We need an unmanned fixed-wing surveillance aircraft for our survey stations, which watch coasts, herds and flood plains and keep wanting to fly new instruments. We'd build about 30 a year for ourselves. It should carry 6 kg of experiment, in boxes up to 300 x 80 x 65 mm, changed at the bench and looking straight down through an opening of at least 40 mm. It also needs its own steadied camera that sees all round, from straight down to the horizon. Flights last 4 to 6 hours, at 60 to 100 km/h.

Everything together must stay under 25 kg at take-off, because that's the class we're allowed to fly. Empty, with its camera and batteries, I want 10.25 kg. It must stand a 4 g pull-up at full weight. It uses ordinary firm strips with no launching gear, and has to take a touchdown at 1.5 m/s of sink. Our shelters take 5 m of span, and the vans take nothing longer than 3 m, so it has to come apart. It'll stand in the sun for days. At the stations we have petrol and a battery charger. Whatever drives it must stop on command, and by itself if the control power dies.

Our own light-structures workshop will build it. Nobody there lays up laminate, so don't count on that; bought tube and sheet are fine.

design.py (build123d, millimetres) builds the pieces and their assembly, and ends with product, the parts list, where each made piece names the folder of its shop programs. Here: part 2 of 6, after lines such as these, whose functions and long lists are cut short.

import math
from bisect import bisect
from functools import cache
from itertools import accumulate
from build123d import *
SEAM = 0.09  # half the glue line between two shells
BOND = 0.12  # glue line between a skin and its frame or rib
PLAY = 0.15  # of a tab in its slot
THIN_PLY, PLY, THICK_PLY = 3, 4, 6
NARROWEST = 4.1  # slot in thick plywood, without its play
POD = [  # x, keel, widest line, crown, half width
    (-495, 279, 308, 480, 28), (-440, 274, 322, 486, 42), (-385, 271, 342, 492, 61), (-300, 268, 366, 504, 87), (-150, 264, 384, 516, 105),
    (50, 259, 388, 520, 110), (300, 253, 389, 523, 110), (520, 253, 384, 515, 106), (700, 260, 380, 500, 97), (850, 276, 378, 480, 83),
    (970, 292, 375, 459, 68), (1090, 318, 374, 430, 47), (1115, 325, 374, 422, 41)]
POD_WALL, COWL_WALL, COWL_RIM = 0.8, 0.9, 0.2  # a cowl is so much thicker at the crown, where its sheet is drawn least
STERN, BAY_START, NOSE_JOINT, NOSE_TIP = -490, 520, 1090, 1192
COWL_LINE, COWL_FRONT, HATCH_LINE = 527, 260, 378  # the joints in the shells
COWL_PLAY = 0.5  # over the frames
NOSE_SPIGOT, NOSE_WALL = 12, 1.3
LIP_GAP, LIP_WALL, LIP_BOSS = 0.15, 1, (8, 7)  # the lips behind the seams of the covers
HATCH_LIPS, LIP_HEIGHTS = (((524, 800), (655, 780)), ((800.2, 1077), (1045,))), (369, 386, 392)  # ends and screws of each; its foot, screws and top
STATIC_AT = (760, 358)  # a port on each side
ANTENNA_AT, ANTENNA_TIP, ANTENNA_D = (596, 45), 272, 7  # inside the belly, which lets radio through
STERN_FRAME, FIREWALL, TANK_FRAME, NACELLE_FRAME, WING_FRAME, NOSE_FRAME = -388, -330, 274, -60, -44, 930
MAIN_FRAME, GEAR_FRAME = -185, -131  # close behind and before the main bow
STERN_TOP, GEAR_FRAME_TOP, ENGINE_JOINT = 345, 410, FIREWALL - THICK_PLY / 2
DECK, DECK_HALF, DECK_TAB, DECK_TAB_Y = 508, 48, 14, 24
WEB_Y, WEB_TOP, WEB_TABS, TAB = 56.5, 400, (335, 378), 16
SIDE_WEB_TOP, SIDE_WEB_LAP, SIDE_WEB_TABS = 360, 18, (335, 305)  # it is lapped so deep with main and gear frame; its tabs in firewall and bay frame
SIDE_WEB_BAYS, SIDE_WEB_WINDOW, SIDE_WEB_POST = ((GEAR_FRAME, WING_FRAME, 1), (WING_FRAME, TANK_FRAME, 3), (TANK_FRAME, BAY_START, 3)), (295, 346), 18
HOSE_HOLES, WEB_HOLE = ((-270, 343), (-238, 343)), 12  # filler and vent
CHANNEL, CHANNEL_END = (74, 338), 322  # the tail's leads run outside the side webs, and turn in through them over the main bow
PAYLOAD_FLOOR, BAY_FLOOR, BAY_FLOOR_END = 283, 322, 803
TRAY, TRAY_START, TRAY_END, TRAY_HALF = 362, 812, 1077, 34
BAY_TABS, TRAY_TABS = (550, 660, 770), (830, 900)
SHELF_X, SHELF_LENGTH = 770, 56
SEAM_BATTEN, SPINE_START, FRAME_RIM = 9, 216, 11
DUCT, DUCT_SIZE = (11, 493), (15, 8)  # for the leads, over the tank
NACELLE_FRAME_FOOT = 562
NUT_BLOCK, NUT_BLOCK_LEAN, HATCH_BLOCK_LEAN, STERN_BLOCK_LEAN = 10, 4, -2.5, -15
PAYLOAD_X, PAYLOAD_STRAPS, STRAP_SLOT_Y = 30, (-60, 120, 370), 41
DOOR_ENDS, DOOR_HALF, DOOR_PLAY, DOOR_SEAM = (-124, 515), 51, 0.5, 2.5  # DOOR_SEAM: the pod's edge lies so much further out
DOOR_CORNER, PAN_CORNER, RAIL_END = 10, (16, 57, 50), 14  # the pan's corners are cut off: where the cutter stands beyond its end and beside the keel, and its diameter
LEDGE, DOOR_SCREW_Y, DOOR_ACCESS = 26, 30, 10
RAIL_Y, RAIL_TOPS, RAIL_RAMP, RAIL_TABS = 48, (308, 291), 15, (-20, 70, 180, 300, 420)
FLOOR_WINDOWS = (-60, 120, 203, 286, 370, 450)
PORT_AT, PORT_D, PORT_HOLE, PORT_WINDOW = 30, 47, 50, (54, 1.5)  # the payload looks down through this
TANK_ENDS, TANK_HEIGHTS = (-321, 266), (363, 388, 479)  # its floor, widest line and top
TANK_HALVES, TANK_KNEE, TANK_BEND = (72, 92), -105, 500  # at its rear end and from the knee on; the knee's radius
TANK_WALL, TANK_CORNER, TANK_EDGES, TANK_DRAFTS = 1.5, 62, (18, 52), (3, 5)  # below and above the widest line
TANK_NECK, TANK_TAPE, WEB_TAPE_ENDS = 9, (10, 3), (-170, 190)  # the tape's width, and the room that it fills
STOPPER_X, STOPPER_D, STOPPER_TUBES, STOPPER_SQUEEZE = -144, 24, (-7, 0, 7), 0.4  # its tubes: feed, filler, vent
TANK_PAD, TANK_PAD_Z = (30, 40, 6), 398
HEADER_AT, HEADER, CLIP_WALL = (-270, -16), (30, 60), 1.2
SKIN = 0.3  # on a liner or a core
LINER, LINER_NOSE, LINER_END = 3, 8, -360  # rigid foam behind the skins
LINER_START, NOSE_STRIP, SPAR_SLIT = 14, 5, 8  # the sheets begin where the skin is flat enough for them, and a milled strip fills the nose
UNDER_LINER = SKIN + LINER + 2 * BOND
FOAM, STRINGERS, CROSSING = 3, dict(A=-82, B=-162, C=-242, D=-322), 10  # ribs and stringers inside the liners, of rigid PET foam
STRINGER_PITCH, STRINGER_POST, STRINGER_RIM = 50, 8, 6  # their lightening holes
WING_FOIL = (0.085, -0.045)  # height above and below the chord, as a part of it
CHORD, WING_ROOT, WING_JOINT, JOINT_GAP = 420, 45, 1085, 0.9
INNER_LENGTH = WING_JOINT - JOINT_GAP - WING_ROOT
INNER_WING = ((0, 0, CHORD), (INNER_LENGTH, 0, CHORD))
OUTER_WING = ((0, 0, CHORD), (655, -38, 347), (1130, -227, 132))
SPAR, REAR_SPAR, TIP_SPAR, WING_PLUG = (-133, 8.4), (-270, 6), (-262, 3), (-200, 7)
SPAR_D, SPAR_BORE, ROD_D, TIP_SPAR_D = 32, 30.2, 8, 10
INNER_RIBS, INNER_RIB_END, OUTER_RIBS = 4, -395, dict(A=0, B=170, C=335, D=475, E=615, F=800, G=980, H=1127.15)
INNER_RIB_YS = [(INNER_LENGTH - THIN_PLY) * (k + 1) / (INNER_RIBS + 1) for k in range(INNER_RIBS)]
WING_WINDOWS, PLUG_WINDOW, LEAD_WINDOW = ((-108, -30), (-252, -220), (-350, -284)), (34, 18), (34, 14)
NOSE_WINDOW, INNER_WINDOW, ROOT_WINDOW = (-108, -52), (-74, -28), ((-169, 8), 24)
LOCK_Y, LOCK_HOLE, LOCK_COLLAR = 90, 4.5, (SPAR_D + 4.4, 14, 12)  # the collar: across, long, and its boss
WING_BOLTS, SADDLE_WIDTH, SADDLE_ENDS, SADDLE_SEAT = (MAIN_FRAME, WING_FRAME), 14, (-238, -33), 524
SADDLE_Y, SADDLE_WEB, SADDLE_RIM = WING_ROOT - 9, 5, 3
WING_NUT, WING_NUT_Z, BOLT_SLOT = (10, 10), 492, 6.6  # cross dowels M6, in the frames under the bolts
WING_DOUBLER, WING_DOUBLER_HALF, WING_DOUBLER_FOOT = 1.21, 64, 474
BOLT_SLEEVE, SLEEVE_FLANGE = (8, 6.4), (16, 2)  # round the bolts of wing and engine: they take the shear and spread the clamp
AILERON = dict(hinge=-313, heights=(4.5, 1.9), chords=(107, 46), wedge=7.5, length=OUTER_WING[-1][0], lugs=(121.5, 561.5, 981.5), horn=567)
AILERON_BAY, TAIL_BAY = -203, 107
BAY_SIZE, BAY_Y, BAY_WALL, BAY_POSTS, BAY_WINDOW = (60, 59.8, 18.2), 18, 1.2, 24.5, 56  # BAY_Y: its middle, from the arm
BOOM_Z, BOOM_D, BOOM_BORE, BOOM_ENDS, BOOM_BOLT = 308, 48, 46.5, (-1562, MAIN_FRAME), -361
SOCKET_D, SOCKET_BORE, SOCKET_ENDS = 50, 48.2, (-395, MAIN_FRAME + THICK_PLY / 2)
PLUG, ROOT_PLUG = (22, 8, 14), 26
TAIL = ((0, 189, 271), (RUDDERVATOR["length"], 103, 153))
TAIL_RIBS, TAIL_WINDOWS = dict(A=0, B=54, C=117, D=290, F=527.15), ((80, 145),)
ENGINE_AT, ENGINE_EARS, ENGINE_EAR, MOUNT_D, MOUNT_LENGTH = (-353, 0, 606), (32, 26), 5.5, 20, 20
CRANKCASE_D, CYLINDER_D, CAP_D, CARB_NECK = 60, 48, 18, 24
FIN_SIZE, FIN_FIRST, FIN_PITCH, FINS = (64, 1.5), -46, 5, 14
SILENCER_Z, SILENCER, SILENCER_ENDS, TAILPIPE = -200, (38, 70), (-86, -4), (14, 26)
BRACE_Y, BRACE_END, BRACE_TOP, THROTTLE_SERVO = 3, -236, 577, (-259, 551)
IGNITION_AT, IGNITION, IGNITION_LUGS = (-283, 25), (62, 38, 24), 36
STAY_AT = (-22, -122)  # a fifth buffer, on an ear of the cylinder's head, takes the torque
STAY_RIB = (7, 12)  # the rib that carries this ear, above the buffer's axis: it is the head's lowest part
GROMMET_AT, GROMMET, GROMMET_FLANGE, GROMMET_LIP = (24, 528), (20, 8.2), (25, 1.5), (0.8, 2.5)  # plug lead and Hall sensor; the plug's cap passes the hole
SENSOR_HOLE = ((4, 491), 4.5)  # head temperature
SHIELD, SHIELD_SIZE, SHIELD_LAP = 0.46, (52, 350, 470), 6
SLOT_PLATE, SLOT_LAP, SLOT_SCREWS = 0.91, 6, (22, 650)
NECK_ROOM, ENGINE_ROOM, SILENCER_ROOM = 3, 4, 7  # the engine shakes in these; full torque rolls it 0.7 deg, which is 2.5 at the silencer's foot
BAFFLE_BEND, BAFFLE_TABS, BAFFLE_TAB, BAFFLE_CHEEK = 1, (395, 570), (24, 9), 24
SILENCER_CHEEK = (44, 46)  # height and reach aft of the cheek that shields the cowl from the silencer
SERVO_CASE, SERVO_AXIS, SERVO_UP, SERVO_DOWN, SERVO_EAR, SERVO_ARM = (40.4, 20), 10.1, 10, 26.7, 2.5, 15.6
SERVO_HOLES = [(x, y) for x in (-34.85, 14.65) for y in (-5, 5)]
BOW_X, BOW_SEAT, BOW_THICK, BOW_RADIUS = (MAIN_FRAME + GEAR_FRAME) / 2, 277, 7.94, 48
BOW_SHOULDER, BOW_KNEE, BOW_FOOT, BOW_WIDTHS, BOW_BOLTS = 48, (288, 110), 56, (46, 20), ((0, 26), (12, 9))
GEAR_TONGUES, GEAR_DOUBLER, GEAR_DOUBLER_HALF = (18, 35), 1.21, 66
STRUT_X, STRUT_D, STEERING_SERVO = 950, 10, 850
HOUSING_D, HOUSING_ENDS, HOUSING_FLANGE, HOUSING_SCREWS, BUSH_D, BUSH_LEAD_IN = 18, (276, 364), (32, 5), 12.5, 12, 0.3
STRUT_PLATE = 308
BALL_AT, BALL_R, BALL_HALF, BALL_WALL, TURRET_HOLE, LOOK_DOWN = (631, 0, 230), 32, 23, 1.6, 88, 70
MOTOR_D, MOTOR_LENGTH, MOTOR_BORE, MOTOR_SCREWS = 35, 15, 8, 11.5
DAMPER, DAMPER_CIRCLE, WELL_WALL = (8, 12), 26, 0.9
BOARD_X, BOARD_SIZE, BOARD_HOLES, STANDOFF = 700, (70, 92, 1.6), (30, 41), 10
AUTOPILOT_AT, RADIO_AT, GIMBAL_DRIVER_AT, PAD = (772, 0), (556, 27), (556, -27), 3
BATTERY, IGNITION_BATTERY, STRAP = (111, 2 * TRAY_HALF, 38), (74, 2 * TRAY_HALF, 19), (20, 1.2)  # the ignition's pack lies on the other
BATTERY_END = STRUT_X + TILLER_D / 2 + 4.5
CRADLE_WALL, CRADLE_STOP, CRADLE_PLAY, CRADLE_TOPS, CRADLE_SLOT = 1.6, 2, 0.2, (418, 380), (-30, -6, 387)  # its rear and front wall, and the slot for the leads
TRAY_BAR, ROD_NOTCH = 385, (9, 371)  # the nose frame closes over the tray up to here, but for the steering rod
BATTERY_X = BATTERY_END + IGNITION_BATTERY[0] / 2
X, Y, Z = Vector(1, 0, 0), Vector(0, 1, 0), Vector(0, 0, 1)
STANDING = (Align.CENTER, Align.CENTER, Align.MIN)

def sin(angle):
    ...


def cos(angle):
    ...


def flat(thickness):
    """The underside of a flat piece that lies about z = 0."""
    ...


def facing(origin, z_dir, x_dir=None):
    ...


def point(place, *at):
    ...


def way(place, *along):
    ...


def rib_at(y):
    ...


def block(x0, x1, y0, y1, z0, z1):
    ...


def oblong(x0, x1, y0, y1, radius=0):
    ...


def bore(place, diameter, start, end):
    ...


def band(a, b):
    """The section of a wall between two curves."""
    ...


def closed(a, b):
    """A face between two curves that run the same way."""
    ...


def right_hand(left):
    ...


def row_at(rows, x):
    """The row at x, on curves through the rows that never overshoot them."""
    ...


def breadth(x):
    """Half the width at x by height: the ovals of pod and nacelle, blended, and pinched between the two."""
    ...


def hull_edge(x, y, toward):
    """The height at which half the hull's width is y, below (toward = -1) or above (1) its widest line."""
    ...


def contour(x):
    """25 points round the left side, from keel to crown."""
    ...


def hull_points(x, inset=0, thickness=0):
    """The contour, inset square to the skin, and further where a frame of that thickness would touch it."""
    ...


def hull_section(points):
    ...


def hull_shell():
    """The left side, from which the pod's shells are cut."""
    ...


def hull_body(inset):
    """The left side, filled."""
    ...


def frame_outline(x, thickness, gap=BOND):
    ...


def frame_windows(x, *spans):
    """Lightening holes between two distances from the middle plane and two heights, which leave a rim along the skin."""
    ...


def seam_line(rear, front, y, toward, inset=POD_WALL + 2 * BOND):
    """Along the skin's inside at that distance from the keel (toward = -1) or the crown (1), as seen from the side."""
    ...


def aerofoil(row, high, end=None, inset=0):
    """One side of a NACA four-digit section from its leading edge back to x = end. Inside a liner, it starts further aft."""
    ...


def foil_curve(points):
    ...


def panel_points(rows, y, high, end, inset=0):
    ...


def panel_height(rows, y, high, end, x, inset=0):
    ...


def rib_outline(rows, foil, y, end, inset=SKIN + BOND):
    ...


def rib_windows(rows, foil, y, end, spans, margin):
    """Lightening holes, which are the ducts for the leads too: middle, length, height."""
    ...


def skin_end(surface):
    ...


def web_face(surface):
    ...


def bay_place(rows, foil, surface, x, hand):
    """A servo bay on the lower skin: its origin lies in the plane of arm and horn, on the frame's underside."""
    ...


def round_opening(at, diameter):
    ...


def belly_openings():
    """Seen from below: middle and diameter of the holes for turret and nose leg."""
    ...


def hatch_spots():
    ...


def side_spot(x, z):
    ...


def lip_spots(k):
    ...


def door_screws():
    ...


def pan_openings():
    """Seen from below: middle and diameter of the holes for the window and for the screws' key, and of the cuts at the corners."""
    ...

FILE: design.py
def make_payload_pan():
    """Bonded under the payload's rails, it closes the belly."""
    with BuildPart() as pan:
        add(hull_shell())
        add(block(DOOR_ENDS[0] + DOOR_PLAY, DOOR_ENDS[1] - DOOR_PLAY, -1, DOOR_HALF, 200, PAYLOAD_FLOOR), mode=Mode.INTERSECT)
        mirror(about=Plane.XZ)
        add([bore(Pos(*at), d, 200, PAYLOAD_FLOOR) for at, d in pan_openings()], mode=Mode.SUBTRACT)
    return pan.part


def make_window_well():
    """Bonded under the payload's floor and in the pan's hole, it holds the window."""
    port, (window, glass), top = Pos(PORT_AT, 0, 0), PORT_WINDOW, PAYLOAD_FLOOR - THIN_PLY - BOND
    with BuildPart() as well:
        add([bore(port, PORT_HOLE - 2 * BOND, 200, top), bore(port, window + 3, top - 2 * glass, top)])
        add(hull_body(0), mode=Mode.INTERSECT)
        add([bore(port, PORT_D, 200, top + 1), bore(port, window + 0.3, top - glass, top + 1)], mode=Mode.SUBTRACT)
        mirror(about=Plane.XZ)
    return well.part


def make_payload_window():
    with BuildPart() as window:
        Cylinder(PORT_WINDOW[0] / 2, PORT_WINDOW[1])
    return window.part


def make_belly():
    with BuildPart() as belly:
        add(hull_shell())
        add(block(BAY_START + SEAM, NOSE_JOINT, -1, 150, 200, HATCH_LINE - SEAM), mode=Mode.INTERSECT)
        add(bore(side_spot(*STATIC_AT), 4.2, -5, 5), mode=Mode.SUBTRACT)
        mirror(about=Plane.XZ)
        add([bore(Pos(*at), d, 200, 330) for at, d in belly_openings()], mode=Mode.SUBTRACT)
    return belly.part


def make_hatch():
    with BuildPart() as hatch:
        add(hull_shell())
        add(block(BAY_START + 0.3, NOSE_JOINT - 0.2, -1, 150, HATCH_LINE + SEAM, 600), mode=Mode.INTERSECT)
        add([bore(spot, 3.4, -3, 6) for spot in hatch_spots() + lip_spots(0) + lip_spots(1)], mode=Mode.SUBTRACT)
        mirror(about=Plane.XZ)
    return hatch.part


def nose_section(x, size):
    middle = row_at(POD, NOSE_JOINT)[1]
    return hull_section([Vector(x, p.Y * size, middle + (p.Z - middle) * size) for p in contour(NOSE_JOINT)])


def make_nose_cone():
    """A paraboloid with a spigot, and the pitot tube's seat in its tip."""
    start, length, half = NOSE_JOINT + 0.15, NOSE_TIP - NOSE_JOINT, row_at(POD, NOSE_JOINT)[3]
    middle = row_at(POD, NOSE_JOINT)[1]
    sizes = (1, 0.9, 0.8, 0.7, 0.6, 0.5, 0.4, 0.3, 0.2, 0.1)
    spigot = (NOSE_JOINT - NOSE_SPIGOT, NOSE_JOINT - NOSE_SPIGOT / 2, NOSE_JOINT + 0.5)
    seat = 1 - (POD_WALL + 0.2) / half
    with BuildPart() as cone:
        add(Solid.make_loft([nose_section(start + length * (1 - s * s), s) for s in sizes]))
        add(Solid.make_loft([hull_section(hull_points(x, POD_WALL + BOND)) for x in spigot]))
        room = [nose_section(x, seat - NOSE_WALL / half) for x in (spigot[0] - 1, spigot[2] + 1)]
        room += [nose_section(start + (length - 4) * (1 - s * s), s - 1.1 * NOSE_WALL / half) for s in sizes[1:-2]]
        add(Solid.make_loft(room, ruled=True), mode=Mode.SUBTRACT)
        add(bore(facing((NOSE_TIP, 0, middle), X), 4.1, -20, 2), mode=Mode.SUBTRACT)
    return cone.part


@cache
def make_nut_block(lean=NUT_BLOCK_LEAN):
    half, depth = NUT_BLOCK / 2, 8
    with BuildPart() as nut_block:
        with BuildSketch(Plane.XZ.offset(-half)):
            Polygon((-half, 0), (-half - depth * sin(lean) / cos(lean), -depth), (half - 1, -depth), (half - 1, 0), align=None)
        extrude(amount=NUT_BLOCK)
        Hole(2)
    return nut_block.part


@cache
def make_hatch_block():
    return make_nut_block(HATCH_BLOCK_LEAN)


@cache
def make_stern_block():
    return make_nut_block(STERN_BLOCK_LEAN)


# Plywood frames, drawn as seen from the nose

def slots(centres, width, height):
    """Slots for tabs of that size."""
    return [oblong(x - (width + PLAY) / 2, x + (width + PLAY) / 2, y - (height + PLAY) / 2, y + (height + PLAY) / 2) for x, y in centres]


def both(y, z):
    return [(-y, z), (y, z)]


def web_slots(heights):
    """No narrower than the laser cuts in thick plywood; the floors hold the webs against their outer sides."""
    return slots([at for z in heights for at in both(WEB_Y - (NARROWEST - THIN_PLY) / 2, z)], NARROWEST, TAB)


def ducts():
    (y, z), (width, height) = DUCT, DUCT_SIZE
    return [oblong(side - width / 2, side + width / 2, z - height / 2, z + height / 2, 3) for side in (-y, y)]


def web_laps():
    """From below, for the side webs."""
    outside = WEB_Y + (THIN_PLY + PLAY) / 2
    return [oblong(*sorted((side * outside, side * (outside - NARROWEST - PLAY))), 200, SIDE_WEB_TOP - SIDE_WEB_LAP) for side in (1, -1)]


def payload_room():
    """A frame stands astride the side webs, and leaves the bay between them open."""
    outside = WEB_Y + (THIN_PLY + PLAY) / 2
    return oblong(-outside, outside, 200, SIDE_WEB_TOP + 0.5)


def socket_hole():
    return round_opening((0, BOOM_Z), SOCKET_D + PLAY)


def tank_section(x, room):
    """The tank as seen from the nose, with that room round it."""
    (floor, level, top), half = TANK_HEIGHTS, TANK_HALVES[1] - (TANK_HALVES[1] - TANK_HALVES[0]) * max(TANK_KNEE - x, 0) / (TANK_KNEE - TANK_ENDS[0]) + room
    low, high = ((half - abs(z - level) * sin(draft) / cos(draft), z) for z, draft in zip((floor - room, top + room), TANK_DRAFTS))
    left = [low, (half, level), high]
    face = Face(Wire.make_polygon([*left, *((-y, z) for y, z in reversed(left))]))
    for (y, z), radius in zip((low, high), TANK_EDGES):
        face = face.fillet_2d(radius + room, [v for v in face.vertices() if abs(v.Y - z) < 0.01])
    return face


def gear_slots():
    inner, outer = GEAR_TONGUES
    return slots(both((inner + outer) / 2, BOW_SEAT + BOW_THICK / 2), outer - inner, BOW_THICK)


def make_stern_frame():
    with BuildPart() as frame:
        with BuildSketch(flat(PLY)):
            add(frame_outline(STERN_FRAME, PLY, COWL_PLAY))
            add(oblong(-150, 150, STERN_TOP, 700), mode=Mode.SUBTRACT)
            add(socket_hole(), mode=Mode.SUBTRACT)
        extrude(amount=PLY)
    return frame.part


def carburettor_slot():
    half = CARB_NECK / 2 + NECK_ROOM
    return oblong(-half, half, ENGINE_AT[2] - half, 700, half - 1)


def make_firewall():
    half, low, high = SHIELD_SIZE
    with BuildPart() as frame:
        with BuildSketch(flat(THICK_PLY)):
            add(frame_outline(FIREWALL, THICK_PLY))
            add(oblong(-150, 150, DECK + 20, 700), mode=Mode.SUBTRACT)
            add(frame_outline(FIREWALL, THICK_PLY, COWL_PLAY))
            add(carburettor_slot(), mode=Mode.SUBTRACT)
            add([oblong(WING_ROOT - 2, 90, DECK + 3, DECK + 47, 4), oblong(-90, 2 - WING_ROOT, DECK + 3, DECK + 47, 4)], mode=Mode.SUBTRACT)
            add(frame_windows(FIREWALL, (TANK_PAD[0] / 2 + 2, half - SHIELD_LAP, low + SHIELD_LAP, high - SHIELD_LAP)), mode=Mode.SUBTRACT)  # the heat shield closes these
            add([*slots(both(DECK_TAB_Y, DECK - THICK_PLY / 2), DECK_TAB, THICK_PLY), *web_slots(SIDE_WEB_TABS[:1]), socket_hole()], mode=Mode.SUBTRACT)
            with Locations((0, ENGINE_AT[2])):
                with GridLocations(2 * ENGINE_EARS[0], 2 * ENGINE_EARS[1], 2, 2):
                    Circle((BOLT_SLEEVE[0] + PLAY) / 2, mode=Mode.SUBTRACT)
            for at, d in (((STAY_AT[0], ENGINE_AT[2] + STAY_AT[1]), BOLT_SLEEVE[0] + PLAY), (GROMMET_AT, GROMMET[0]), SENSOR_HOLE, *((at, 3.4) for at in both(*SLOT_SCREWS))):
                with Locations(at):
                    Circle(d / 2, mode=Mode.SUBTRACT)
        extrude(amount=THICK_PLY)
    return frame.part


def make_firewall_plug():
    """Screwed to the firewall once the engine is in, it closes the slot over the carburettor; its ears lie above the upper buffers."""
    radius, (y, z) = CARB_NECK / 2 + NECK_ROOM, SLOT_SCREWS
    with BuildPart() as plug:
        with BuildSketch(flat(SLOT_PLATE)):
            add([oblong(-radius - SLOT_LAP, radius + SLOT_LAP, ENGINE_AT[2], z), oblong(-y - SLOT_LAP, y + SLOT_LAP, z - SLOT_LAP, 700, 3)])
            add(frame_outline(ENGINE_JOINT, THICK_PLY, COWL_PLAY), mode=Mode.INTERSECT)
            with Locations((0, ENGINE_AT[2])):
                Circle(radius, mode=Mode.SUBTRACT)
            with Locations(*both(y, z)):
                Circle(1.7, mode=Mode.SUBTRACT)
        extrude(amount=SLOT_PLATE)
    return plug.part


def make_heat_shield():
    """On the firewall, facing the silencer and the cylinder's head."""
    half, low, high = SHIELD_SIZE
    with BuildPart() as shield:
        with BuildSketch(flat(SHIELD)):
            add(oblong(-half, half, low, high, 6))
        extrude(amount=SHIELD)
    return shield.part


def baffle_flanges():
    """Two tabs that lie on the cowl, a cheek along the fins and one along the silencer: where each bend begins (x along it, y out of the flat, z the way it turns), its angle, leg and length."""
    flanges, reach, (length, leg) = [], BAFFLE_BEND + SHIELD, BAFFLE_TAB
    for z in BAFFLE_TABS:  # each bend leans with the cowl's wall
        high, middle, low = (Vector(breadth(STERN_FRAME)(z + dz) - POD_WALL - 2 * BOND, z + dz) for dz in (length / 2, 0, -length / 2))
        bulge = max((high.X + low.X) / 2 - middle.X, 0)
        angle = round(math.degrees(math.atan2(leg, breadth(STERN_FRAME + leg)(z) - breadth(STERN_FRAME)(z))))
        setback = (reach - (BAFFLE_BEND + SHIELD / 2) * cos(angle)) / sin(angle)
        flanges.append((facing(high - X * (bulge + setback), Z, low - high), angle, leg, length))
    top, (high, deep) = ENGINE_AT[2] + FIN_FIRST, SILENCER_CHEEK
    return [*flanges, (facing((FIN_SIZE[0] / 2 + ENGINE_ROOM + reach, top, 0), -Z, -Y), 90, BAFFLE_CHEEK, (FINS - 1) * FIN_PITCH),
            (facing((SILENCER[0] / 2 + SILENCER_ROOM + reach, ENGINE_AT[2] + SILENCER_Z + high / 2, 0), -Z, -Y), 90, deep, high)]


def baffle_flat():
    """The left half of the cowl's section, less the engine, the silencer and their room."""
    level, room = ENGINE_AT[2], ENGINE_ROOM
    fins, head = level + FIN_FIRST + room, level + STAY_AT[1] + STAY_RIB[0] - room
    with BuildSketch() as sketch:
        add(frame_outline(STERN_FRAME, SHIELD, COWL_PLAY))
        add(oblong(0.5, 150, STERN_TOP + 0.5, 700), mode=Mode.INTERSECT)
        add([oblong(-1, CYLINDER_D / 2 + room, fins - 1, level), oblong(-1, FIN_SIZE[0] / 2 + room, head, fins), oblong(-1, CAP_D / 2 + room, level + SILENCER_Z, head + 1)], mode=Mode.SUBTRACT)
        with Locations((0, level)):
            Circle(CRANKCASE_D / 2 + room, mode=Mode.SUBTRACT)
            with Locations((0, CRANKCASE_D / 2 + room)):
                Circle(6, mode=Mode.SUBTRACT)  # the Hall sensor's lead
        with Locations((0, level + SILENCER_Z)):
            SlotOverall(SILENCER[1] + 2 * SILENCER_ROOM, SILENCER[0] + 2 * SILENCER_ROOM, rotation=90, mode=Mode.SUBTRACT)
        for start, angle, leg, length in baffle_flanges():
            root = Plane(start)
            add([Face(Wire.make_polygon([root.from_local_coords(p) for p in ((x0, y0), (x1, y0), (x1, 9), (x0, 9))])) for x0, x1, y0 in ((-1, length + 1, 0), (-1, 0, -1), (length, length + 1, -1))], mode=Mode.SUBTRACT)
    return sketch.sketch


@cache
def make_baffle_left():
    """Bonded in the engine cowl, it leaves the air no way aft but through the fins and along the silencer."""
    radius = BAFFLE_BEND + SHIELD / 2
    with BuildPart() as baffle:
        extrude(baffle_flat(), SHIELD / 2, dir=Z, both=True)
        for start, angle, leg, length in baffle_flanges():
            revolve(oblong(0, length, -SHIELD / 2, SHIELD / 2).moved(start * rib_at(0)), Axis(point(start, 0, 0, radius), way(start, 1, 0, 0)), angle)
            add(block(0, length, 0, leg, -SHIELD / 2, SHIELD / 2).moved(start * Pos(0, 0, radius) * Rot(angle, 0, 0) * Pos(0, 0, -radius)))
    return baffle.part


def make_baffle_right():
    return mirror(make_baffle_left(), Plane.YZ)


def make_gear_frame():
    """With the main frame, it leads a landing on one wheel into side webs and shells."""
    with BuildPart() as frame:
        with BuildSketch(flat(THICK_PLY)):
            add(frame_outline(GEAR_FRAME, THICK_PLY))
            add([oblong(-150, 150, GEAR_FRAME_TOP, 700), tank_section(GEAR_FRAME, TANK_TAPE[1]), socket_hole(), *web_laps(), *gear_slots()], mode=Mode.SUBTRACT)
            with Locations(*both(*CHANNEL)):
                Circle(WEB_HOLE / 2, mode=Mode.SUBTRACT)
        extrude(amount=THICK_PLY)
    return frame.part


def gear_doublers():
    reach = (THICK_PLY + GEAR_DOUBLER) / 2 + BOND
    return MAIN_FRAME - reach, GEAR_FRAME + reach


@cache
def make_gear_doubler():
    """Bonded on the outer face of the main frame and of the gear frame, it takes the gear plate's tongues, and bridges the side webs."""
    with BuildPart() as doubler:
        with BuildSketch(flat(GEAR_DOUBLER)):
            add(frame_outline(gear_doublers()[0], GEAR_DOUBLER, COWL_PLAY))
            add(oblong(-GEAR_DOUBLER_HALF, GEAR_DOUBLER_HALF, 200, SIDE_WEB_TOP - 0.5, 4), mode=Mode.INTERSECT)
            add([socket_hole(), *web_laps(), *gear_slots()], mode=Mode.SUBTRACT)
        extrude(amount=GEAR_DOUBLER)
    return doubler.part


def make_plug_disc():
    """It carries the tail's socket, a finger's length inside the boom."""
    with BuildPart() as disc:
        with BuildSketch(flat(THIN_PLY)):
            Circle((BOOM_BORE - PLAY) / 2)
            add(slots([(0, 0)], *PLUG[:2]), mode=Mode.SUBTRACT)
        extrude(amount=THIN_PLY)
    return disc.part


def under_wing_bolts(x):
    """A frame in whose plane two wing bolts run down into cross dowels, so that they pull on the frame and not on the deck."""
    with BuildSketch() as sketch:
        add(frame_outline(x, THICK_PLY))
        add([oblong(-150, 150, DECK - THICK_PLY, 700), tank_section(x, TANK_TAPE[1]), *ducts()], mode=Mode.SUBTRACT)
        with Locations((0, DECK - THICK_PLY / 2)):
            Rectangle(DECK_TAB, THICK_PLY)
        add([oblong(y - BOLT_SLOT / 2, y + BOLT_SLOT / 2, z - WING_NUT[0] / 2 - 1, DECK) for y, z in both(SADDLE_Y, WING_NUT_Z)], mode=Mode.SUBTRACT)
        with Locations(*both(SADDLE_Y, WING_NUT_Z)):
            Circle((WING_NUT[0] + PLAY) / 2, mode=Mode.SUBTRACT)
    return sketch.sketch


def make_wing_frame():
    with BuildPart() as frame:
        with BuildSketch(flat(THICK_PLY)):
            add(under_wing_bolts(WING_FRAME))
            add([payload_room(), *frame_windows(WING_FRAME, (WEB_Y + 9, 150, 200, SIDE_WEB_TOP - 9))], mode=Mode.SUBTRACT)
        extrude(amount=THICK_PLY)
    return frame.part


def make_main_frame():
    """A ring round the tank, where the rear wing bolts, the boom's socket and the main gear meet."""
    with BuildPart() as frame:
        with BuildSketch(flat(THICK_PLY)):
            add(under_wing_bolts(MAIN_FRAME))
            add([socket_hole(), *web_laps(), *gear_slots()], mode=Mode.SUBTRACT)
        extrude(amount=THICK_PLY)
    return frame.part


def wing_doublers():
    return [x + side * ((THICK_PLY + WING_DOUBLER) / 2 + BOND) for x in WING_BOLTS for side in (-1, 1)]


@cache
def make_wing_doubler():
    """Bonded on both faces of the wing frame and of the main frame, it holds the cross dowels, and bridges ducts and bolt slots."""
    with BuildPart() as doubler:
        with BuildSketch(flat(WING_DOUBLER)):
            add(frame_outline(wing_doublers()[0], WING_DOUBLER, COWL_PLAY))
            add(oblong(-WING_DOUBLER_HALF, WING_DOUBLER_HALF, WING_DOUBLER_FOOT, DECK - THICK_PLY), mode=Mode.INTERSECT)
            add([tank_section(WING_FRAME, TANK_TAPE[1] + 0.5), *ducts()], mode=Mode.SUBTRACT)
            with Locations(*both(SADDLE_Y, WING_NUT_Z)):
                Circle((WING_NUT[0] + PLAY) / 2, mode=Mode.SUBTRACT)
        extrude(amount=WING_DOUBLER)
    return doubler.part


def make_front_tank_frame():
    """An arch over the payload, with a post for the tank's pad."""
    inside, outside, post = WEB_Y - 2, WEB_Y + 9, TANK_PAD[0] / 2 + 2
    with BuildPart() as frame:
        with BuildSketch(flat(PLY)):
            add(frame_outline(TANK_FRAME, PLY))
            add([*ducts(), payload_room(), *slots([(0, hull_edge(TANK_FRAME, 0, 1))], THICK_PLY, 2 * SEAM_BATTEN + 1)], mode=Mode.SUBTRACT)
            add(frame_windows(TANK_FRAME, (-inside, inside, TANK_PAD_Z + 32, DUCT[1] - 12), (post, inside, SIDE_WEB_TOP + 12, TANK_PAD_Z + 22), (outside, 150, 200, 600)), mode=Mode.SUBTRACT)
        extrude(amount=PLY)
    return frame.part


def make_bay_frame():
    with BuildPart() as frame:
        with BuildSketch(flat(THICK_PLY)):
            add(frame_outline(BAY_START, THICK_PLY))
            add([*web_slots((WEB_TABS[0], SIDE_WEB_TABS[1])), *frame_windows(BAY_START, (6 - WEB_Y, WEB_Y - 6, PAYLOAD_FLOOR + 10, 600), (WEB_Y + 6, 150, 200, 600), (-40, 40, 200, PAYLOAD_FLOOR - 6))], mode=Mode.SUBTRACT)
        extrude(amount=THICK_PLY)
    return frame.part


def make_nose_frame():
    """It closes over the tray, so that the nose wheel's load bears on wood."""
    lip = round(breadth(NOSE_FRAME + THICK_PLY / 2)(LIP_HEIGHTS[2]) - POD_WALL - LIP_GAP - LIP_WALL - 0.4, 1)
    window = TRAY_HALF + 6
    with BuildPart() as frame:
        with BuildSketch(flat(THICK_PLY)):
            add(frame_outline(NOSE_FRAME, THICK_PLY))
            add(oblong(-TRAY_HALF - PLAY, TRAY_HALF + PLAY, TRAY - NARROWEST - PLAY, TRAY), mode=Mode.SUBTRACT)
            add([*frame_windows(NOSE_FRAME, (-window, window, TRAY_BAR, 600)), oblong(ROD_NOTCH[0], window, ROD_NOTCH[1], TRAY_BAR + 20, 5)], mode=Mode.SUBTRACT)
            add([oblong(-26, 26, STRUT_PLATE + 10, TRAY - 16, 8), oblong(-(TAB + PLAY) / 2, (TAB + PLAY) / 2, 200, STRUT_PLATE)], mode=Mode.SUBTRACT)
            add(web_slots(WEB_TABS[1:]), mode=Mode.SUBTRACT)
            add([oblong(*sorted((side * lip, side * 150)), 200, LIP_HEIGHTS[2] + 1) for side in (1, -1)], mode=Mode.SUBTRACT)  # the hatch's lips pass here
        extrude(amount=THICK_PLY)
    return frame.part


def make_nacelle_frame():
    foot = NACELLE_FRAME_FOOT
    with BuildPart() as frame:
        with BuildSketch(flat(PLY)):
            add(frame_outline(NACELLE_FRAME, PLY, COWL_PLAY))
            add([oblong(-150, 150, 200, foot + 9), oblong(-26, 26, foot, foot + 44, 14)], mode=Mode.SUBTRACT)
            with Locations(*both(SADDLE_Y, foot + 5)):
                Rectangle(SADDLE_WIDTH - 2, 10)
        extrude(amount=PLY)
    return frame.part


def make_wing_deck():
    rear = FIREWALL + THICK_PLY / 2
    with BuildPart() as deck:
        with BuildSketch(flat(THICK_PLY)):
            add(oblong(rear, SADDLE_ENDS[1], -DECK_HALF, DECK_HALF))
            with Locations(*[(FIREWALL, y) for y in (-DECK_TAB_Y, DECK_TAB_Y)]):
                Rectangle(THICK_PLY, DECK_TAB)
            add(slots([(x, 0) for x in WING_BOLTS], THICK_PLY, DECK_TAB), mode=Mode.SUBTRACT)
            add(slots([(x, BRACE_Y) for x in brace_tabs()], TAB, NARROWEST), mode=Mode.SUBTRACT)
            add([oblong(WING_BOLTS[0] + 11, WING_BOLTS[1] - 11, -27, 27, 12), oblong(BRACE_END, WING_BOLTS[0] - 11, -27, 27, 8), oblong(-308, -258, 14, 38, 10), oblong(-315, -282, -36, -8, 10)], mode=Mode.SUBTRACT)
            with Locations(*[(x, y) for x in WING_BOLTS for y in (-SADDLE_Y, SADDLE_Y)]):
                Circle((BOLT_SLEEVE[0] + PLAY) / 2, mode=Mode.SUBTRACT)
        extrude(amount=THICK_PLY)
        with Locations(*[(x, y, THICK_PLY / 2) for x, y in ((HEADER_AT[0], HEADER_AT[1] - clip_eye()), *((IGNITION_AT[0] + x, IGNITION_AT[1]) for x in (-IGNITION_LUGS, IGNITION_LUGS)))]):
            Hole(1.05)
    return deck.part


def clip_eye():
    return HEADER[0] / 2 + 6


def brace_tabs():
    return FIREWALL + 25, BRACE_END - 18


def servo_cutout():
    with BuildSketch() as sketch:
        with Locations((SERVO_AXIS - SERVO_CASE[0] / 2, 0)):
            Rectangle(SERVO_CASE[0] + 0.5, SERVO_CASE[1] + 0.5)
        with Locations(*SERVO_HOLES):
            Circle(1.7)
    return sketch.sketch


def make_firewall_brace():
    rear = FIREWALL + THICK_PLY / 2
    with BuildPart() as brace:
        with BuildSketch(flat(PLY)):
            Polygon((rear, DECK), (BRACE_END, DECK), (BRACE_END, BRACE_TOP), (rear, ENGINE_AT[2] - 22), align=None)
            with Locations(*[(x, DECK) for x in brace_tabs()]):
                Rectangle(TAB, 2 * THICK_PLY)
            with Locations(THROTTLE_SERVO):
                add(servo_cutout(), mode=Mode.SUBTRACT)
            with Locations(((rear + BRACE_END) / 2, DECK + 20)):
                SlotOverall(64, 20, mode=Mode.SUBTRACT)
        extrude(amount=PLY)
    return brace.part


def bow_bolts():
    """Staggered, so that only one hole weakens any section of the bow."""
    return [(BOW_X + side * x, side * y) for x, y in BOW_BOLTS for side in (1, -1)]


def make_gear_plate():
    """Cut from the bow's plate and tapped for its bolts; four tongues go through the frames and their doublers."""
    (inner, outer), (rear, front) = GEAR_TONGUES, gear_doublers()
    with BuildPart() as plate:
        with BuildSketch(flat(BOW_THICK)):
            add([oblong(rear - GEAR_DOUBLER / 2, front + GEAR_DOUBLER / 2, y0, y1) for y0, y1 in ((inner, outer), (-outer, -inner))])
            add([oblong(BOW_X + side * BOW_BOLTS[1][0] - 5.5, BOW_X + side * BOW_BOLTS[1][0] + 5.5, -inner, inner) for side in (1, -1)])
        extrude(amount=BOW_THICK)
        with Locations(*[(x, y, BOW_THICK / 2) for x, y in bow_bolts()]):
            Hole(2.5)
    return plate.part


def make_batten(rear, front, toward):
    """Behind the seam of the pod sides, it gives each a land to be bonded to."""
    with BuildPart() as batten:
        with BuildSketch(flat(THICK_PLY)):
            add(closed(seam_line(rear, front, THICK_PLY / 2, toward, POD_WALL + BOND), seam_line(rear, front, 0, toward, SEAM_BATTEN)))
        extrude(amount=THICK_PLY)
    return batten.part


def make_rear_keel():
    return make_batten(FIREWALL + THICK_PLY / 2, gear_doublers()[0] - GEAR_DOUBLER / 2 - BOND, -1)


def make_spine():
    return make_batten(SPINE_START, BAY_START - THICK_PLY / 2, 1)


def web_outline(rear, front):
    """A lengthwise web whose lower edge follows the belly."""
    belly = Edge.make_spline([Vector(x, hull_edge(x, WEB_Y + 4, -1) + 1) for x in (rear + (front - rear) * k / 6 for k in range(7))])
    return closed(belly, Edge.make_line((rear, WEB_TOP), (front, WEB_TOP)))


def floor_outline(rear, front, tabs):
    inside, outside = WEB_Y - THIN_PLY / 2, WEB_Y + THIN_PLY / 2
    return [oblong(rear, front, -inside, inside), *(oblong(x - TAB / 2, x + TAB / 2, -outside, outside) for x in tabs)]


def ledge_places():
    return [Pos(x, 0, PAYLOAD_FLOOR + THICK_PLY / 2) for x, y in door_screws()[::2]]


@cache
def make_side_web():
    """A beam from firewall to bay frame: it takes the boom's shear and bending, bears the tank, edges the opening in the belly, and carries the payload's ledges."""
    rear, front, (low, high), laps = FIREWALL + THICK_PLY / 2, BAY_START - THICK_PLY / 2, SIDE_WEB_WINDOW, THICK_PLY + BOND + GEAR_DOUBLER
    with BuildPart() as web:
        with BuildSketch(flat(THIN_PLY)):
            add(closed(seam_line(rear, front, WEB_Y + THIN_PLY / 2, -1, POD_WALL + BOND), Edge.make_line((rear, SIDE_WEB_TOP), (front, SIDE_WEB_TOP))))
            with Locations(*zip((FIREWALL, BAY_START), SIDE_WEB_TABS)):
                Rectangle(THICK_PLY, TAB)
            add(slots([(x + side * (laps - THICK_PLY) / 2, SIDE_WEB_TOP) for x, side in ((MAIN_FRAME, -1), (GEAR_FRAME, 1))], laps, 2 * SIDE_WEB_LAP), mode=Mode.SUBTRACT)
            add(slots([(place.position.X, place.position.Z) for place in ledge_places()], LEDGE / 2, THICK_PLY), mode=Mode.SUBTRACT)
            with Locations(*HOSE_HOLES, (BOW_X, CHANNEL_END)):
                Circle(WEB_HOLE / 2, mode=Mode.SUBTRACT)
            for start, end, count in SIDE_WEB_BAYS:
                with Locations(((start + end) / 2, (low + high) / 2)):
                    with GridLocations((end - start - THICK_PLY) / count, 1, count, 1):
                        RectangleRounded(round((end - start - THICK_PLY) / count) - SIDE_WEB_POST, high - low, 16, mode=Mode.SUBTRACT)
        extrude(amount=THIN_PLY)
    return web.part


@cache
def make_payload_ledge():
    """The payload's floor is screwed up against two of these."""
    with BuildPart() as ledge:
        with BuildSketch(flat(THICK_PLY)):
            Rectangle(LEDGE, 2 * WEB_Y - THIN_PLY)
            Rectangle(LEDGE / 2, 2 * WEB_Y + THIN_PLY)
            with Locations((0, -DOOR_SCREW_Y), (0, DOOR_SCREW_Y)):
                Circle(2.75, mode=Mode.SUBTRACT)
        extrude(amount=THICK_PLY)
    return ledge.part

@cache
def make_bay_web():
    rear, front = BAY_START + THICK_PLY / 2, NOSE_FRAME - THICK_PLY / 2
    with BuildPart() as web:
        with BuildSketch(flat(THIN_PLY)):
            add(web_outline(rear, front))
            with Locations((BAY_START, WEB_TABS[0]), (NOSE_FRAME, WEB_TABS[1])):
                Rectangle(THICK_PLY, TAB)
            add(slots([(x, BAY_FLOOR - PLY / 2) for x in BAY_TABS] + [(x, TRAY - PLY / 2) for x in TRAY_TABS], TAB, PLY), mode=Mode.SUBTRACT)
            add(slots([(SHELF_X, WEB_TOP)], TAB, 2 * THIN_PLY), mode=Mode.SUBTRACT)
            with Locations(((rear + BAY_FLOOR_END) / 2, (BAY_FLOOR + WEB_TOP) / 2 - 1)):
                with GridLocations(90, 1, 3, 1):
                    RectangleRounded(80, 58, 14, mode=Mode.SUBTRACT)
            with Locations((590, BAY_FLOOR - 24)):
                SlotOverall(110, 22, mode=Mode.SUBTRACT)
            with Locations((700, BAY_FLOOR - 20)):
                SlotOverall(84, 14, mode=Mode.SUBTRACT)
            with Locations((850, TRAY - 22)):
                SlotOverall(90, 20, mode=Mode.SUBTRACT)
            with Locations((860, TRAY + 19)):
                SlotOverall(100, 22, mode=Mode.SUBTRACT)
        extrude(amount=THIN_PLY)
    return web.part


def make_payload_floor():
    """The payload is strapped on it at the bench, plugged in, and lifted into the bay with it."""
    inside, outside = RAIL_Y - THIN_PLY / 2, RAIL_Y + THIN_PLY / 2
    with BuildPart() as floor:
        with BuildSketch(flat(THIN_PLY)):
            add([oblong(DOOR_ENDS[0] + 1, DOOR_ENDS[1] - 1, -inside, inside, DOOR_CORNER), *(oblong(x - TAB / 2, x + TAB / 2, -outside, outside) for x in RAIL_TABS)])
            with Locations((PORT_AT, 0)):
                Circle(PORT_D / 2, mode=Mode.SUBTRACT)
            with Locations(*door_screws()):
                Circle(2.75, mode=Mode.SUBTRACT)
            with Locations(*grid(PAYLOAD_STRAPS, (-STRAP_SLOT_Y, STRAP_SLOT_Y))):
                Rectangle(STRAP[0] + 2, 3, mode=Mode.SUBTRACT)
            with Locations(*grid(FLOOR_WINDOWS, (-19, 19))):
                RectangleRounded(70, 28, 10, mode=Mode.SUBTRACT)
        extrude(amount=THIN_PLY)
    return floor.part


@cache
def make_payload_rail():
    """Two of these and the pan make a beam of the payload's floor, which is deepest under the load."""
    rear, front = DOOR_ENDS[0] + RAIL_END, DOOR_ENDS[1] - RAIL_END
    first, last = (place.position.X + side * (LEDGE / 2 + 1) for place, side in zip(ledge_places(), (1, -1)))
    with BuildPart() as rail:
        with BuildSketch(flat(THIN_PLY)):
            add(closed(seam_line(rear, front, RAIL_Y + THIN_PLY / 2, -1, POD_WALL + BOND), Edge.make_line((rear, PAYLOAD_FLOOR), (front, PAYLOAD_FLOOR))))
            Polygon((first, PAYLOAD_FLOOR), (last, PAYLOAD_FLOOR), (last - RAIL_RAMP, RAIL_TOPS[1]), (PAYLOAD_STRAPS[1], RAIL_TOPS[0]), (first + RAIL_RAMP, RAIL_TOPS[0]), align=None)
            add(slots([(x, PAYLOAD_FLOOR - THIN_PLY / 2) for x in RAIL_TABS], TAB, THIN_PLY), mode=Mode.SUBTRACT)
        extrude(amount=THIN_PLY)
    return rail.part


def board_holes():
    return [(BOARD_X + x * BOARD_HOLES[0], y * BOARD_HOLES[1]) for x in (-1, 1) for y in (-1, 1)]


def make_avionics_floor():
    with BuildPart() as floor:
        with BuildSketch(flat(PLY)):
            add(floor_outline(BAY_START + THICK_PLY / 2, BAY_FLOOR_END, BAY_TABS))
            with Locations(BALL_AT[:2]):
                SlotCenterPoint((-9, 0), (0, 0), 20, mode=Mode.SUBTRACT)  # slip ring and leads
                with PolarLocations(DAMPER_CIRCLE, 3):
                    Circle(1.7, mode=Mode.SUBTRACT)
            with Locations(*board_holes()):
                Circle(1.7, mode=Mode.SUBTRACT)
            with Locations(ANTENNA_AT):
                Circle(3.2, mode=Mode.SUBTRACT)
            with Locations((BOARD_X + 14, 0)):
                RectangleRounded(64, 64, 10, mode=Mode.SUBTRACT)
            with Locations(*grid([AUTOPILOT_AT[0] + 1], (-33, 33))):
                RectangleRounded(42, 24, 8, mode=Mode.SUBTRACT)
        extrude(amount=PLY)
    return floor.part


def make_turret_plate():
    """It hangs under the floor on three dampers, and carries the pan motor and the slip ring."""
    with BuildPart() as plate:
        with BuildSketch(flat(PLY)) as outline:
            RegularPolygon(DAMPER_CIRCLE + 10, 3)
            fillet(outline.vertices(), 5)
            Circle(6.3, mode=Mode.SUBTRACT)
            for radius, d in ((MOTOR_SCREWS, 2.9), (DAMPER_CIRCLE, 3.4)):
                with PolarLocations(radius, 3):
                    Circle(d / 2, mode=Mode.SUBTRACT)
        extrude(amount=PLY)
    return plate.part


def make_nose_tray():
    with BuildPart() as tray:
        with BuildSketch(flat(PLY)):
            add(floor_outline(TRAY_START, NOSE_FRAME - THICK_PLY / 2, TRAY_TABS))
            add(oblong(TRAY_START, TRAY_END, -TRAY_HALF, TRAY_HALF, 8))
            with Locations((STEERING_SERVO, 0)):
                add(servo_cutout(), rotation=180, mode=Mode.SUBTRACT)
            with Locations((STRUT_X, 0)):
                Circle((HOUSING_D + PLAY) / 2, mode=Mode.SUBTRACT)
                with PolarLocations(HOUSING_SCREWS, 3, 180):  # none stands near the battery
                    Circle(1.7, mode=Mode.SUBTRACT)
            with Locations(*[(STEERING_SERVO + 15, y) for y in (-34, 34)]):
                SlotOverall(70, 22, mode=Mode.SUBTRACT)
        extrude(amount=PLY)
    return tray.part


def make_battery_cradle():
    """Bonded on the tray, it stops the packs lengthwise, and stands between them and the tiller."""
    rear, front, inside = BATTERY_END - CRADLE_PLAY, BATTERY_END + BATTERY[0] + CRADLE_PLAY, TRAY_HALF + CRADLE_PLAY
    outside, strap, (left, right, sill) = inside + CRADLE_WALL, BATTERY_X - STRAP[0] / 2 - 1, CRADLE_SLOT
    with BuildPart() as cradle:
        with BuildSketch(Plane.XZ.offset(-outside)):
            Polygon((rear - CRADLE_WALL, TRAY), (strap, TRAY), (strap, TRAY + 2 * PAD), (rear, CRADLE_TOPS[0]), (rear - CRADLE_WALL, CRADLE_TOPS[0]), align=None)
        extrude(amount=2 * outside)
        add([block(rear, front, -inside, inside, TRAY, 500), block(rear - 5, rear, left, right, sill, 500)], mode=Mode.SUBTRACT)
        with BuildSketch(Plane.XY.offset(TRAY)):
            add([oblong(rear, front, 0.2 - TRAY_HALF, TRAY_HALF - 0.2), oblong(rear, strap, -inside, inside)])
            add(oblong(rear + 6, front - 6, 4 - TRAY_HALF, TRAY_HALF - 4, 6), mode=Mode.SUBTRACT)
        extrude(amount=PAD - 0.4)  # the strap draws the pack through its pad's give onto this rim
        add(block(front, front + CRADLE_STOP, -22, 22, TRAY, CRADLE_TOPS[1]))
    return cradle.part


def make_strut_plate():
    face = NOSE_FRAME + THICK_PLY / 2
    with BuildPart() as plate:
        with BuildSketch(flat(PLY)):
            add([oblong(face, STRUT_X, -17, 17), oblong(face - THICK_PLY, face + 1, -TAB / 2, TAB / 2)])
            with Locations((STRUT_X, 0)):
                Circle(17)
                Circle((HOUSING_D + PLAY) / 2, mode=Mode.SUBTRACT)
        extrude(amount=PLY)
    return plate.part


def make_gps_shelf():
    with BuildPart() as shelf:
        with BuildSketch(flat(THIN_PLY)):
            add(floor_outline(SHELF_X - SHELF_LENGTH / 2, SHELF_X + SHELF_LENGTH / 2, [SHELF_X]))
            with Locations(*[(SHELF_X, y) for y in (-40, 40)]):
                SlotOverall(40, 14, mode=Mode.SUBTRACT)
        extrude(amount=THIN_PLY)
    return shelf.part


# Fuel tank: one rotational moulding, which lies on foam all round

def tank_half(inset, side):
    """Below (side 0) or above (1) the widest line, which is z = 0."""
    (rear, front), (narrow, wide), height = TANK_ENDS, TANK_HALVES, abs(TANK_HEIGHTS[2 * side] - TANK_HEIGHTS[1]) - inset
    left = [(front - inset, wide - inset), (TANK_KNEE, wide - inset), (rear + inset, narrow - inset)]
    with BuildPart() as half:
        with BuildSketch() as plan:
            Polygon(*left, *((x, -y) for x, y in reversed(left)), align=None)
            fillet(plan.vertices().group_by(Axis.X)[1], TANK_BEND)
            fillet(plan.vertices().group_by(Axis.X)[0] + plan.vertices().group_by(Axis.X)[-1], TANK_CORNER - inset)
        extrude(amount=height, taper=TANK_DRAFTS[side])
        fillet(half.faces().sort_by(Axis.Z)[-1].edges(), TANK_EDGES[side] - inset)
    return half.part if side else half.part.mirror(Plane.XY)


def tank_body(inset, neck_end):
    top = TANK_HEIGHTS[2] - TANK_HEIGHTS[1]
    with BuildPart() as body:
        add([tank_half(inset, 0), tank_half(inset, 1)])
        add(bore(Pos(STOPPER_X, 0, 0), STOPPER_D + 2 * (TANK_WALL - inset), 0, top + neck_end))
        fillet([e for e in body.edges().filter_by(GeomType.CIRCLE) if e.is_closed and abs(e.arc_center.Z - top + inset) < 0.01], 2 + inset)
    return body.part


def make_tank():
    with BuildPart() as tank:
        add(tank_body(0, TANK_NECK))
        add(tank_body(TANK_WALL, TANK_NECK + 1), mode=Mode.SUBTRACT)
    return tank.part


def make_frame_tape(x):
    """Foam tape round the opening of a frame, from one side web over the tank to the other."""
    width, thick = TANK_TAPE
    with BuildPart() as tape:
        with BuildSketch(flat(width)):
            add(tank_section(x, thick - 0.03))
            add(oblong(-WEB_Y - width / 2 - 1, WEB_Y + width / 2 + 1, 200, TANK_HEIGHTS[1]), mode=Mode.SUBTRACT)
        extrude(amount=width)
        loft([tank_section(x + z, 0.03).moved(Pos(0, 0, z)) for z in (-width / 2, width / 2)], mode=Mode.SUBTRACT)
    return tape.part


@cache
def make_web_tape():
    with BuildPart() as tape:
        Box(WEB_TAPE_ENDS[1] - WEB_TAPE_ENDS[0], *TANK_TAPE, align=STANDING)
    return tape.part


def make_tank_pad():
    with BuildPart() as pad:
        with BuildSketch(flat(TANK_PAD[2])):
            RectangleRounded(*TANK_PAD[:2], 5)
        extrude(amount=TANK_PAD[2])
    return pad.part


def make_foam_pad():
    with BuildPart() as pad:
        with BuildSketch(flat(PAD)):
            RectangleRounded(36, 32, 4)
        extrude(amount=PAD)
    return pad.part


# Wing

def make_inner_skin(high):
    with BuildPart() as skin:
        extrude(Face(band(*(foil_curve(aerofoil(INNER_WING[0], high, None, inset)) for inset in (0, SKIN)))), INNER_LENGTH, dir=Y)
    return skin.part


@cache
def make_inner_upper_skin():
    return make_inner_skin(WING_FOIL[0])


@cache
def make_inner_lower_skin():
    return make_inner_skin(WING_FOIL[1])


@cache
def make_root_rib():
    with BuildPart() as rib:
        with BuildSketch(flat(THIN_PLY)):
            add(rib_outline(INNER_WING, WING_FOIL, 0, None))
            add(oblong(INNER_RIB_END, -2, -50, 50), mode=Mode.INTERSECT)
            for at, d in ((SPAR, SPAR_D), (REAR_SPAR, ROD_D)):
                with Locations(at):
                    Circle((d + PLAY) / 2, mode=Mode.SUBTRACT)
            for at, length, height in rib_windows(INNER_WING, WING_FOIL, 0, None, WING_WINDOWS, 7):
                with Locations(at):
                    SlotOverall(length, height, mode=Mode.SUBTRACT)
            with Locations(ROOT_WINDOW[0]):
                Circle(ROOT_WINDOW[1] / 2, mode=Mode.SUBTRACT)
            add(slots([WING_PLUG], *PLUG[:2]), mode=Mode.SUBTRACT)
        extrude(amount=THIN_PLY)
    return rib.part


def leading_edge(rows, y):
    return Vector(panel_points(rows, y, WING_FOIL[0], None)[0].X, y)


def make_liner(rows, high, end, rear, start, stop, openings=()):
    """A flat, scored sheet of rigid foam, cut with a knife to its outline and openings, and bonded all over into one skin under a vacuum bag, so that this can't buckle
    between ribs and stringers. It lies between two plywood ribs, from behind the nose back to x = rear."""
    start, stop = start + THIN_PLY + BOND, stop - BOND
    kinks = [row[0] for row in rows if start < row[0] < stop]
    sections = [band(*(foil_curve(panel_points(rows, y, high, end, inset)) for inset in (SKIN + BOND, UNDER_LINER - BOND))) for y in (start, *kinks, stop)]
    with BuildPart() as liner:
        add(Solid.make_loft(sections, ruled=True))
        with BuildSketch():
            Polygon((rear, start - 1), *((leading_edge(rows, y).X - LINER_START, y) for y in (start - 1, *kinks, stop + 1)), (rear, stop + 1), align=None)
        extrude(amount=50, both=True, mode=Mode.INTERSECT)
        for opening in openings:
            add(opening, mode=Mode.SUBTRACT)
    return liner.part


def spar_slit(x, stop, length):
    """Where a panel grows too thin for both spar and liner."""
    return block(x - SPAR_SLIT / 2, x + SPAR_SLIT / 2, stop - length, stop, -50, 50)


def strip_place(rows, start, stop):
    """The flat back of a nose strip: y runs along the leading edge, z forward."""
    along = (leading_edge(rows, stop) - leading_edge(rows, start)).normalized()
    return facing(leading_edge(rows, start) - along.cross(Z) * (SKIN + BOND + NOSE_STRIP) + along * NOSE_STRIP * abs(along.X / along.Y) * 1.1, along.cross(Z), -Z)


def make_nose_strip(rows, foil, end, start, stop):
    """Bonded in the nose of both skins, it laps their seam."""
    place = Plane(strip_place(rows, start, stop))
    length = math.floor(place.to_local_coords(leading_edge(rows, stop)).Y - BOND)
    with BuildPart() as strip:
        add(place.to_local_coords(Solid.make_loft([rib_outline(rows, foil, y, end).outer_wire().moved(rib_at(y)) for y in (start - BOND, stop)], ruled=True)))
        add(block(-30, 30, 0, length, 0, 2 * NOSE_STRIP), mode=Mode.INTERSECT)
    return strip.part


def strip_span(name):
    """The panel of a nose strip, and where it starts and stops."""
    kink, past_rib = OUTER_WING[1][0], THIN_PLY + BOND
    return dict(inner=(INNER_WING, past_rib, INNER_LENGTH - THIN_PLY), outer=(OUTER_WING, past_rib, kink), tip=(OUTER_WING, kink + 2 * BOND, OUTER_RIBS["H"]), tail=(TAIL, past_rib, TAIL_RIBS["F"]))[name]


@cache
def make_wing_nose_strip(name):
    rows, start, stop = strip_span(name)
    return make_nose_strip(rows, WING_FOIL, LINER_END - 1 if name == "inner" else skin_end(AILERON), start, stop)


def make_wing_nose_strip_right(name):
    return right_hand(make_wing_nose_strip(name))


def make_lined_rib(rows, foil, y, end, rear, holes, stringers=(), lead=None, windows=()):
    """It lies inside a liner, back to x = rear, and is slotted from above for the stringers."""
    y += FOAM
    outline = rib_outline(rows, foil, y, end, UNDER_LINER)
    with BuildPart() as rib:
        with BuildSketch(flat(FOAM)):
            add(outline)
            add(oblong(rear, outline.bounding_box().max.X - 2 * LINER, -50, 50), mode=Mode.INTERSECT)
            for at, d in holes:
                with Locations(at):
                    Circle((d + PLAY) / 2, mode=Mode.SUBTRACT)
            for x in stringers:
                add(slots([(x, stringer_edge(rows, y, foil[0], end, x))], FOAM, 2 * CROSSING), mode=Mode.SUBTRACT)
            if lead:
                with Locations(lead):
                    SlotOverall(*LEAD_WINDOW, mode=Mode.SUBTRACT)
            for at, length, height in rib_windows(rows, foil, y, end, windows, UNDER_LINER + 6):
                with Locations(at):
                    SlotOverall(length, height, mode=Mode.SUBTRACT)
        extrude(amount=FOAM)
    return rib.part


def stringer_edge(rows, y, high, end, x):
    return min((panel_height(rows, y, high, end, x + side * FOAM / 2, UNDER_LINER) for side in (1, -1)), key=abs)


def make_stringer(rows, end, x, start, stop, ribs):
    """It stands along the span between the two sides of a liner, and is slotted from below for the ribs."""
    stations = [start + THIN_PLY + BOND, *(row[0] for row in rows if start < row[0] < stop), stop - BOND]
    top, bottom = ([(y, stringer_edge(rows, y, high, end, x)) for y in stations] for high in WING_FOIL)
    with BuildPart() as stringer:
        with BuildSketch(flat(FOAM)):
            Polygon(*bottom, *reversed(top), align=None)
            for y in ribs:
                add(oblong(y - PLAY / 2, y + FOAM + PLAY / 2, -50, stringer_edge(rows, y + FOAM, WING_FOIL[0], end, x) - CROSSING), mode=Mode.SUBTRACT)
            for a, b in zip([start, *ribs], [*ribs, stop]):
                first, last = a + FOAM + STRINGER_POST / 2, b - STRINGER_POST / 2
                count, high, low = round((last - first) / STRINGER_PITCH), *(stringer_edge(rows, b, side, end, x) for side in WING_FOIL)
                if high - low > 4 * STRINGER_RIM:
                    with Locations(((first + last) / 2, (high + low) / 2)):
                        with GridLocations((last - first) / count, 1, count, 1):
                            RectangleRounded((last - first) / count - STRINGER_POST, round(high - low) - 2 * STRINGER_RIM, STRINGER_RIM - 1, mode=Mode.SUBTRACT)
        extrude(amount=FOAM)
    return stringer.part


@cache
def make_inner_liner(side):
    """Side 0 is the upper one, 1 the lower."""
    return make_liner(INNER_WING, WING_FOIL[side], LINER_END - 1, LINER_END, 0, INNER_LENGTH - THIN_PLY)


@cache
def make_inner_rib():
    return make_lined_rib(INNER_WING, WING_FOIL, 0, LINER_END - 1, LINER_END, ((SPAR, SPAR_D), (REAR_SPAR, ROD_D)), STRINGERS.values(), WING_PLUG, [INNER_WINDOW])


@cache
def make_inner_stringer(letter):
    return make_stringer(INNER_WING, LINER_END - 1, STRINGERS[letter], 0, INNER_LENGTH - THIN_PLY, INNER_RIB_YS)


def bay_pocket(place, hand):
    """The opening for a servo's frame, through a lower liner."""
    length, width, height = BAY_SIZE
    return block(-length / 2 - BOND, length / 2 + BOND, hand * BAY_Y - width / 2 - BOND, hand * BAY_Y + width / 2 + BOND, -20, height + BOND).moved(place)


def liner_end(surface):
    return web_face(surface) + THIN_PLY + BOND


@cache
def make_outer_liner_left(side):
    bay = bay_place(OUTER_WING, WING_FOIL, AILERON, AILERON_BAY, 1)
    openings = [bore(Pos(SPAR[0], LOCK_Y, 0), LOCK_COLLAR[2] + 2, -50, 0), bay_pocket(bay, 1), bay_pocket(bay * Pos(0, 5, 0), 1)] if side else []
    return make_liner(OUTER_WING, WING_FOIL[side], skin_end(AILERON), liner_end(AILERON), OUTER_RIBS["A"], OUTER_RIBS["E"], openings)


def make_outer_liner_right(side):
    return right_hand(make_outer_liner_left(side))
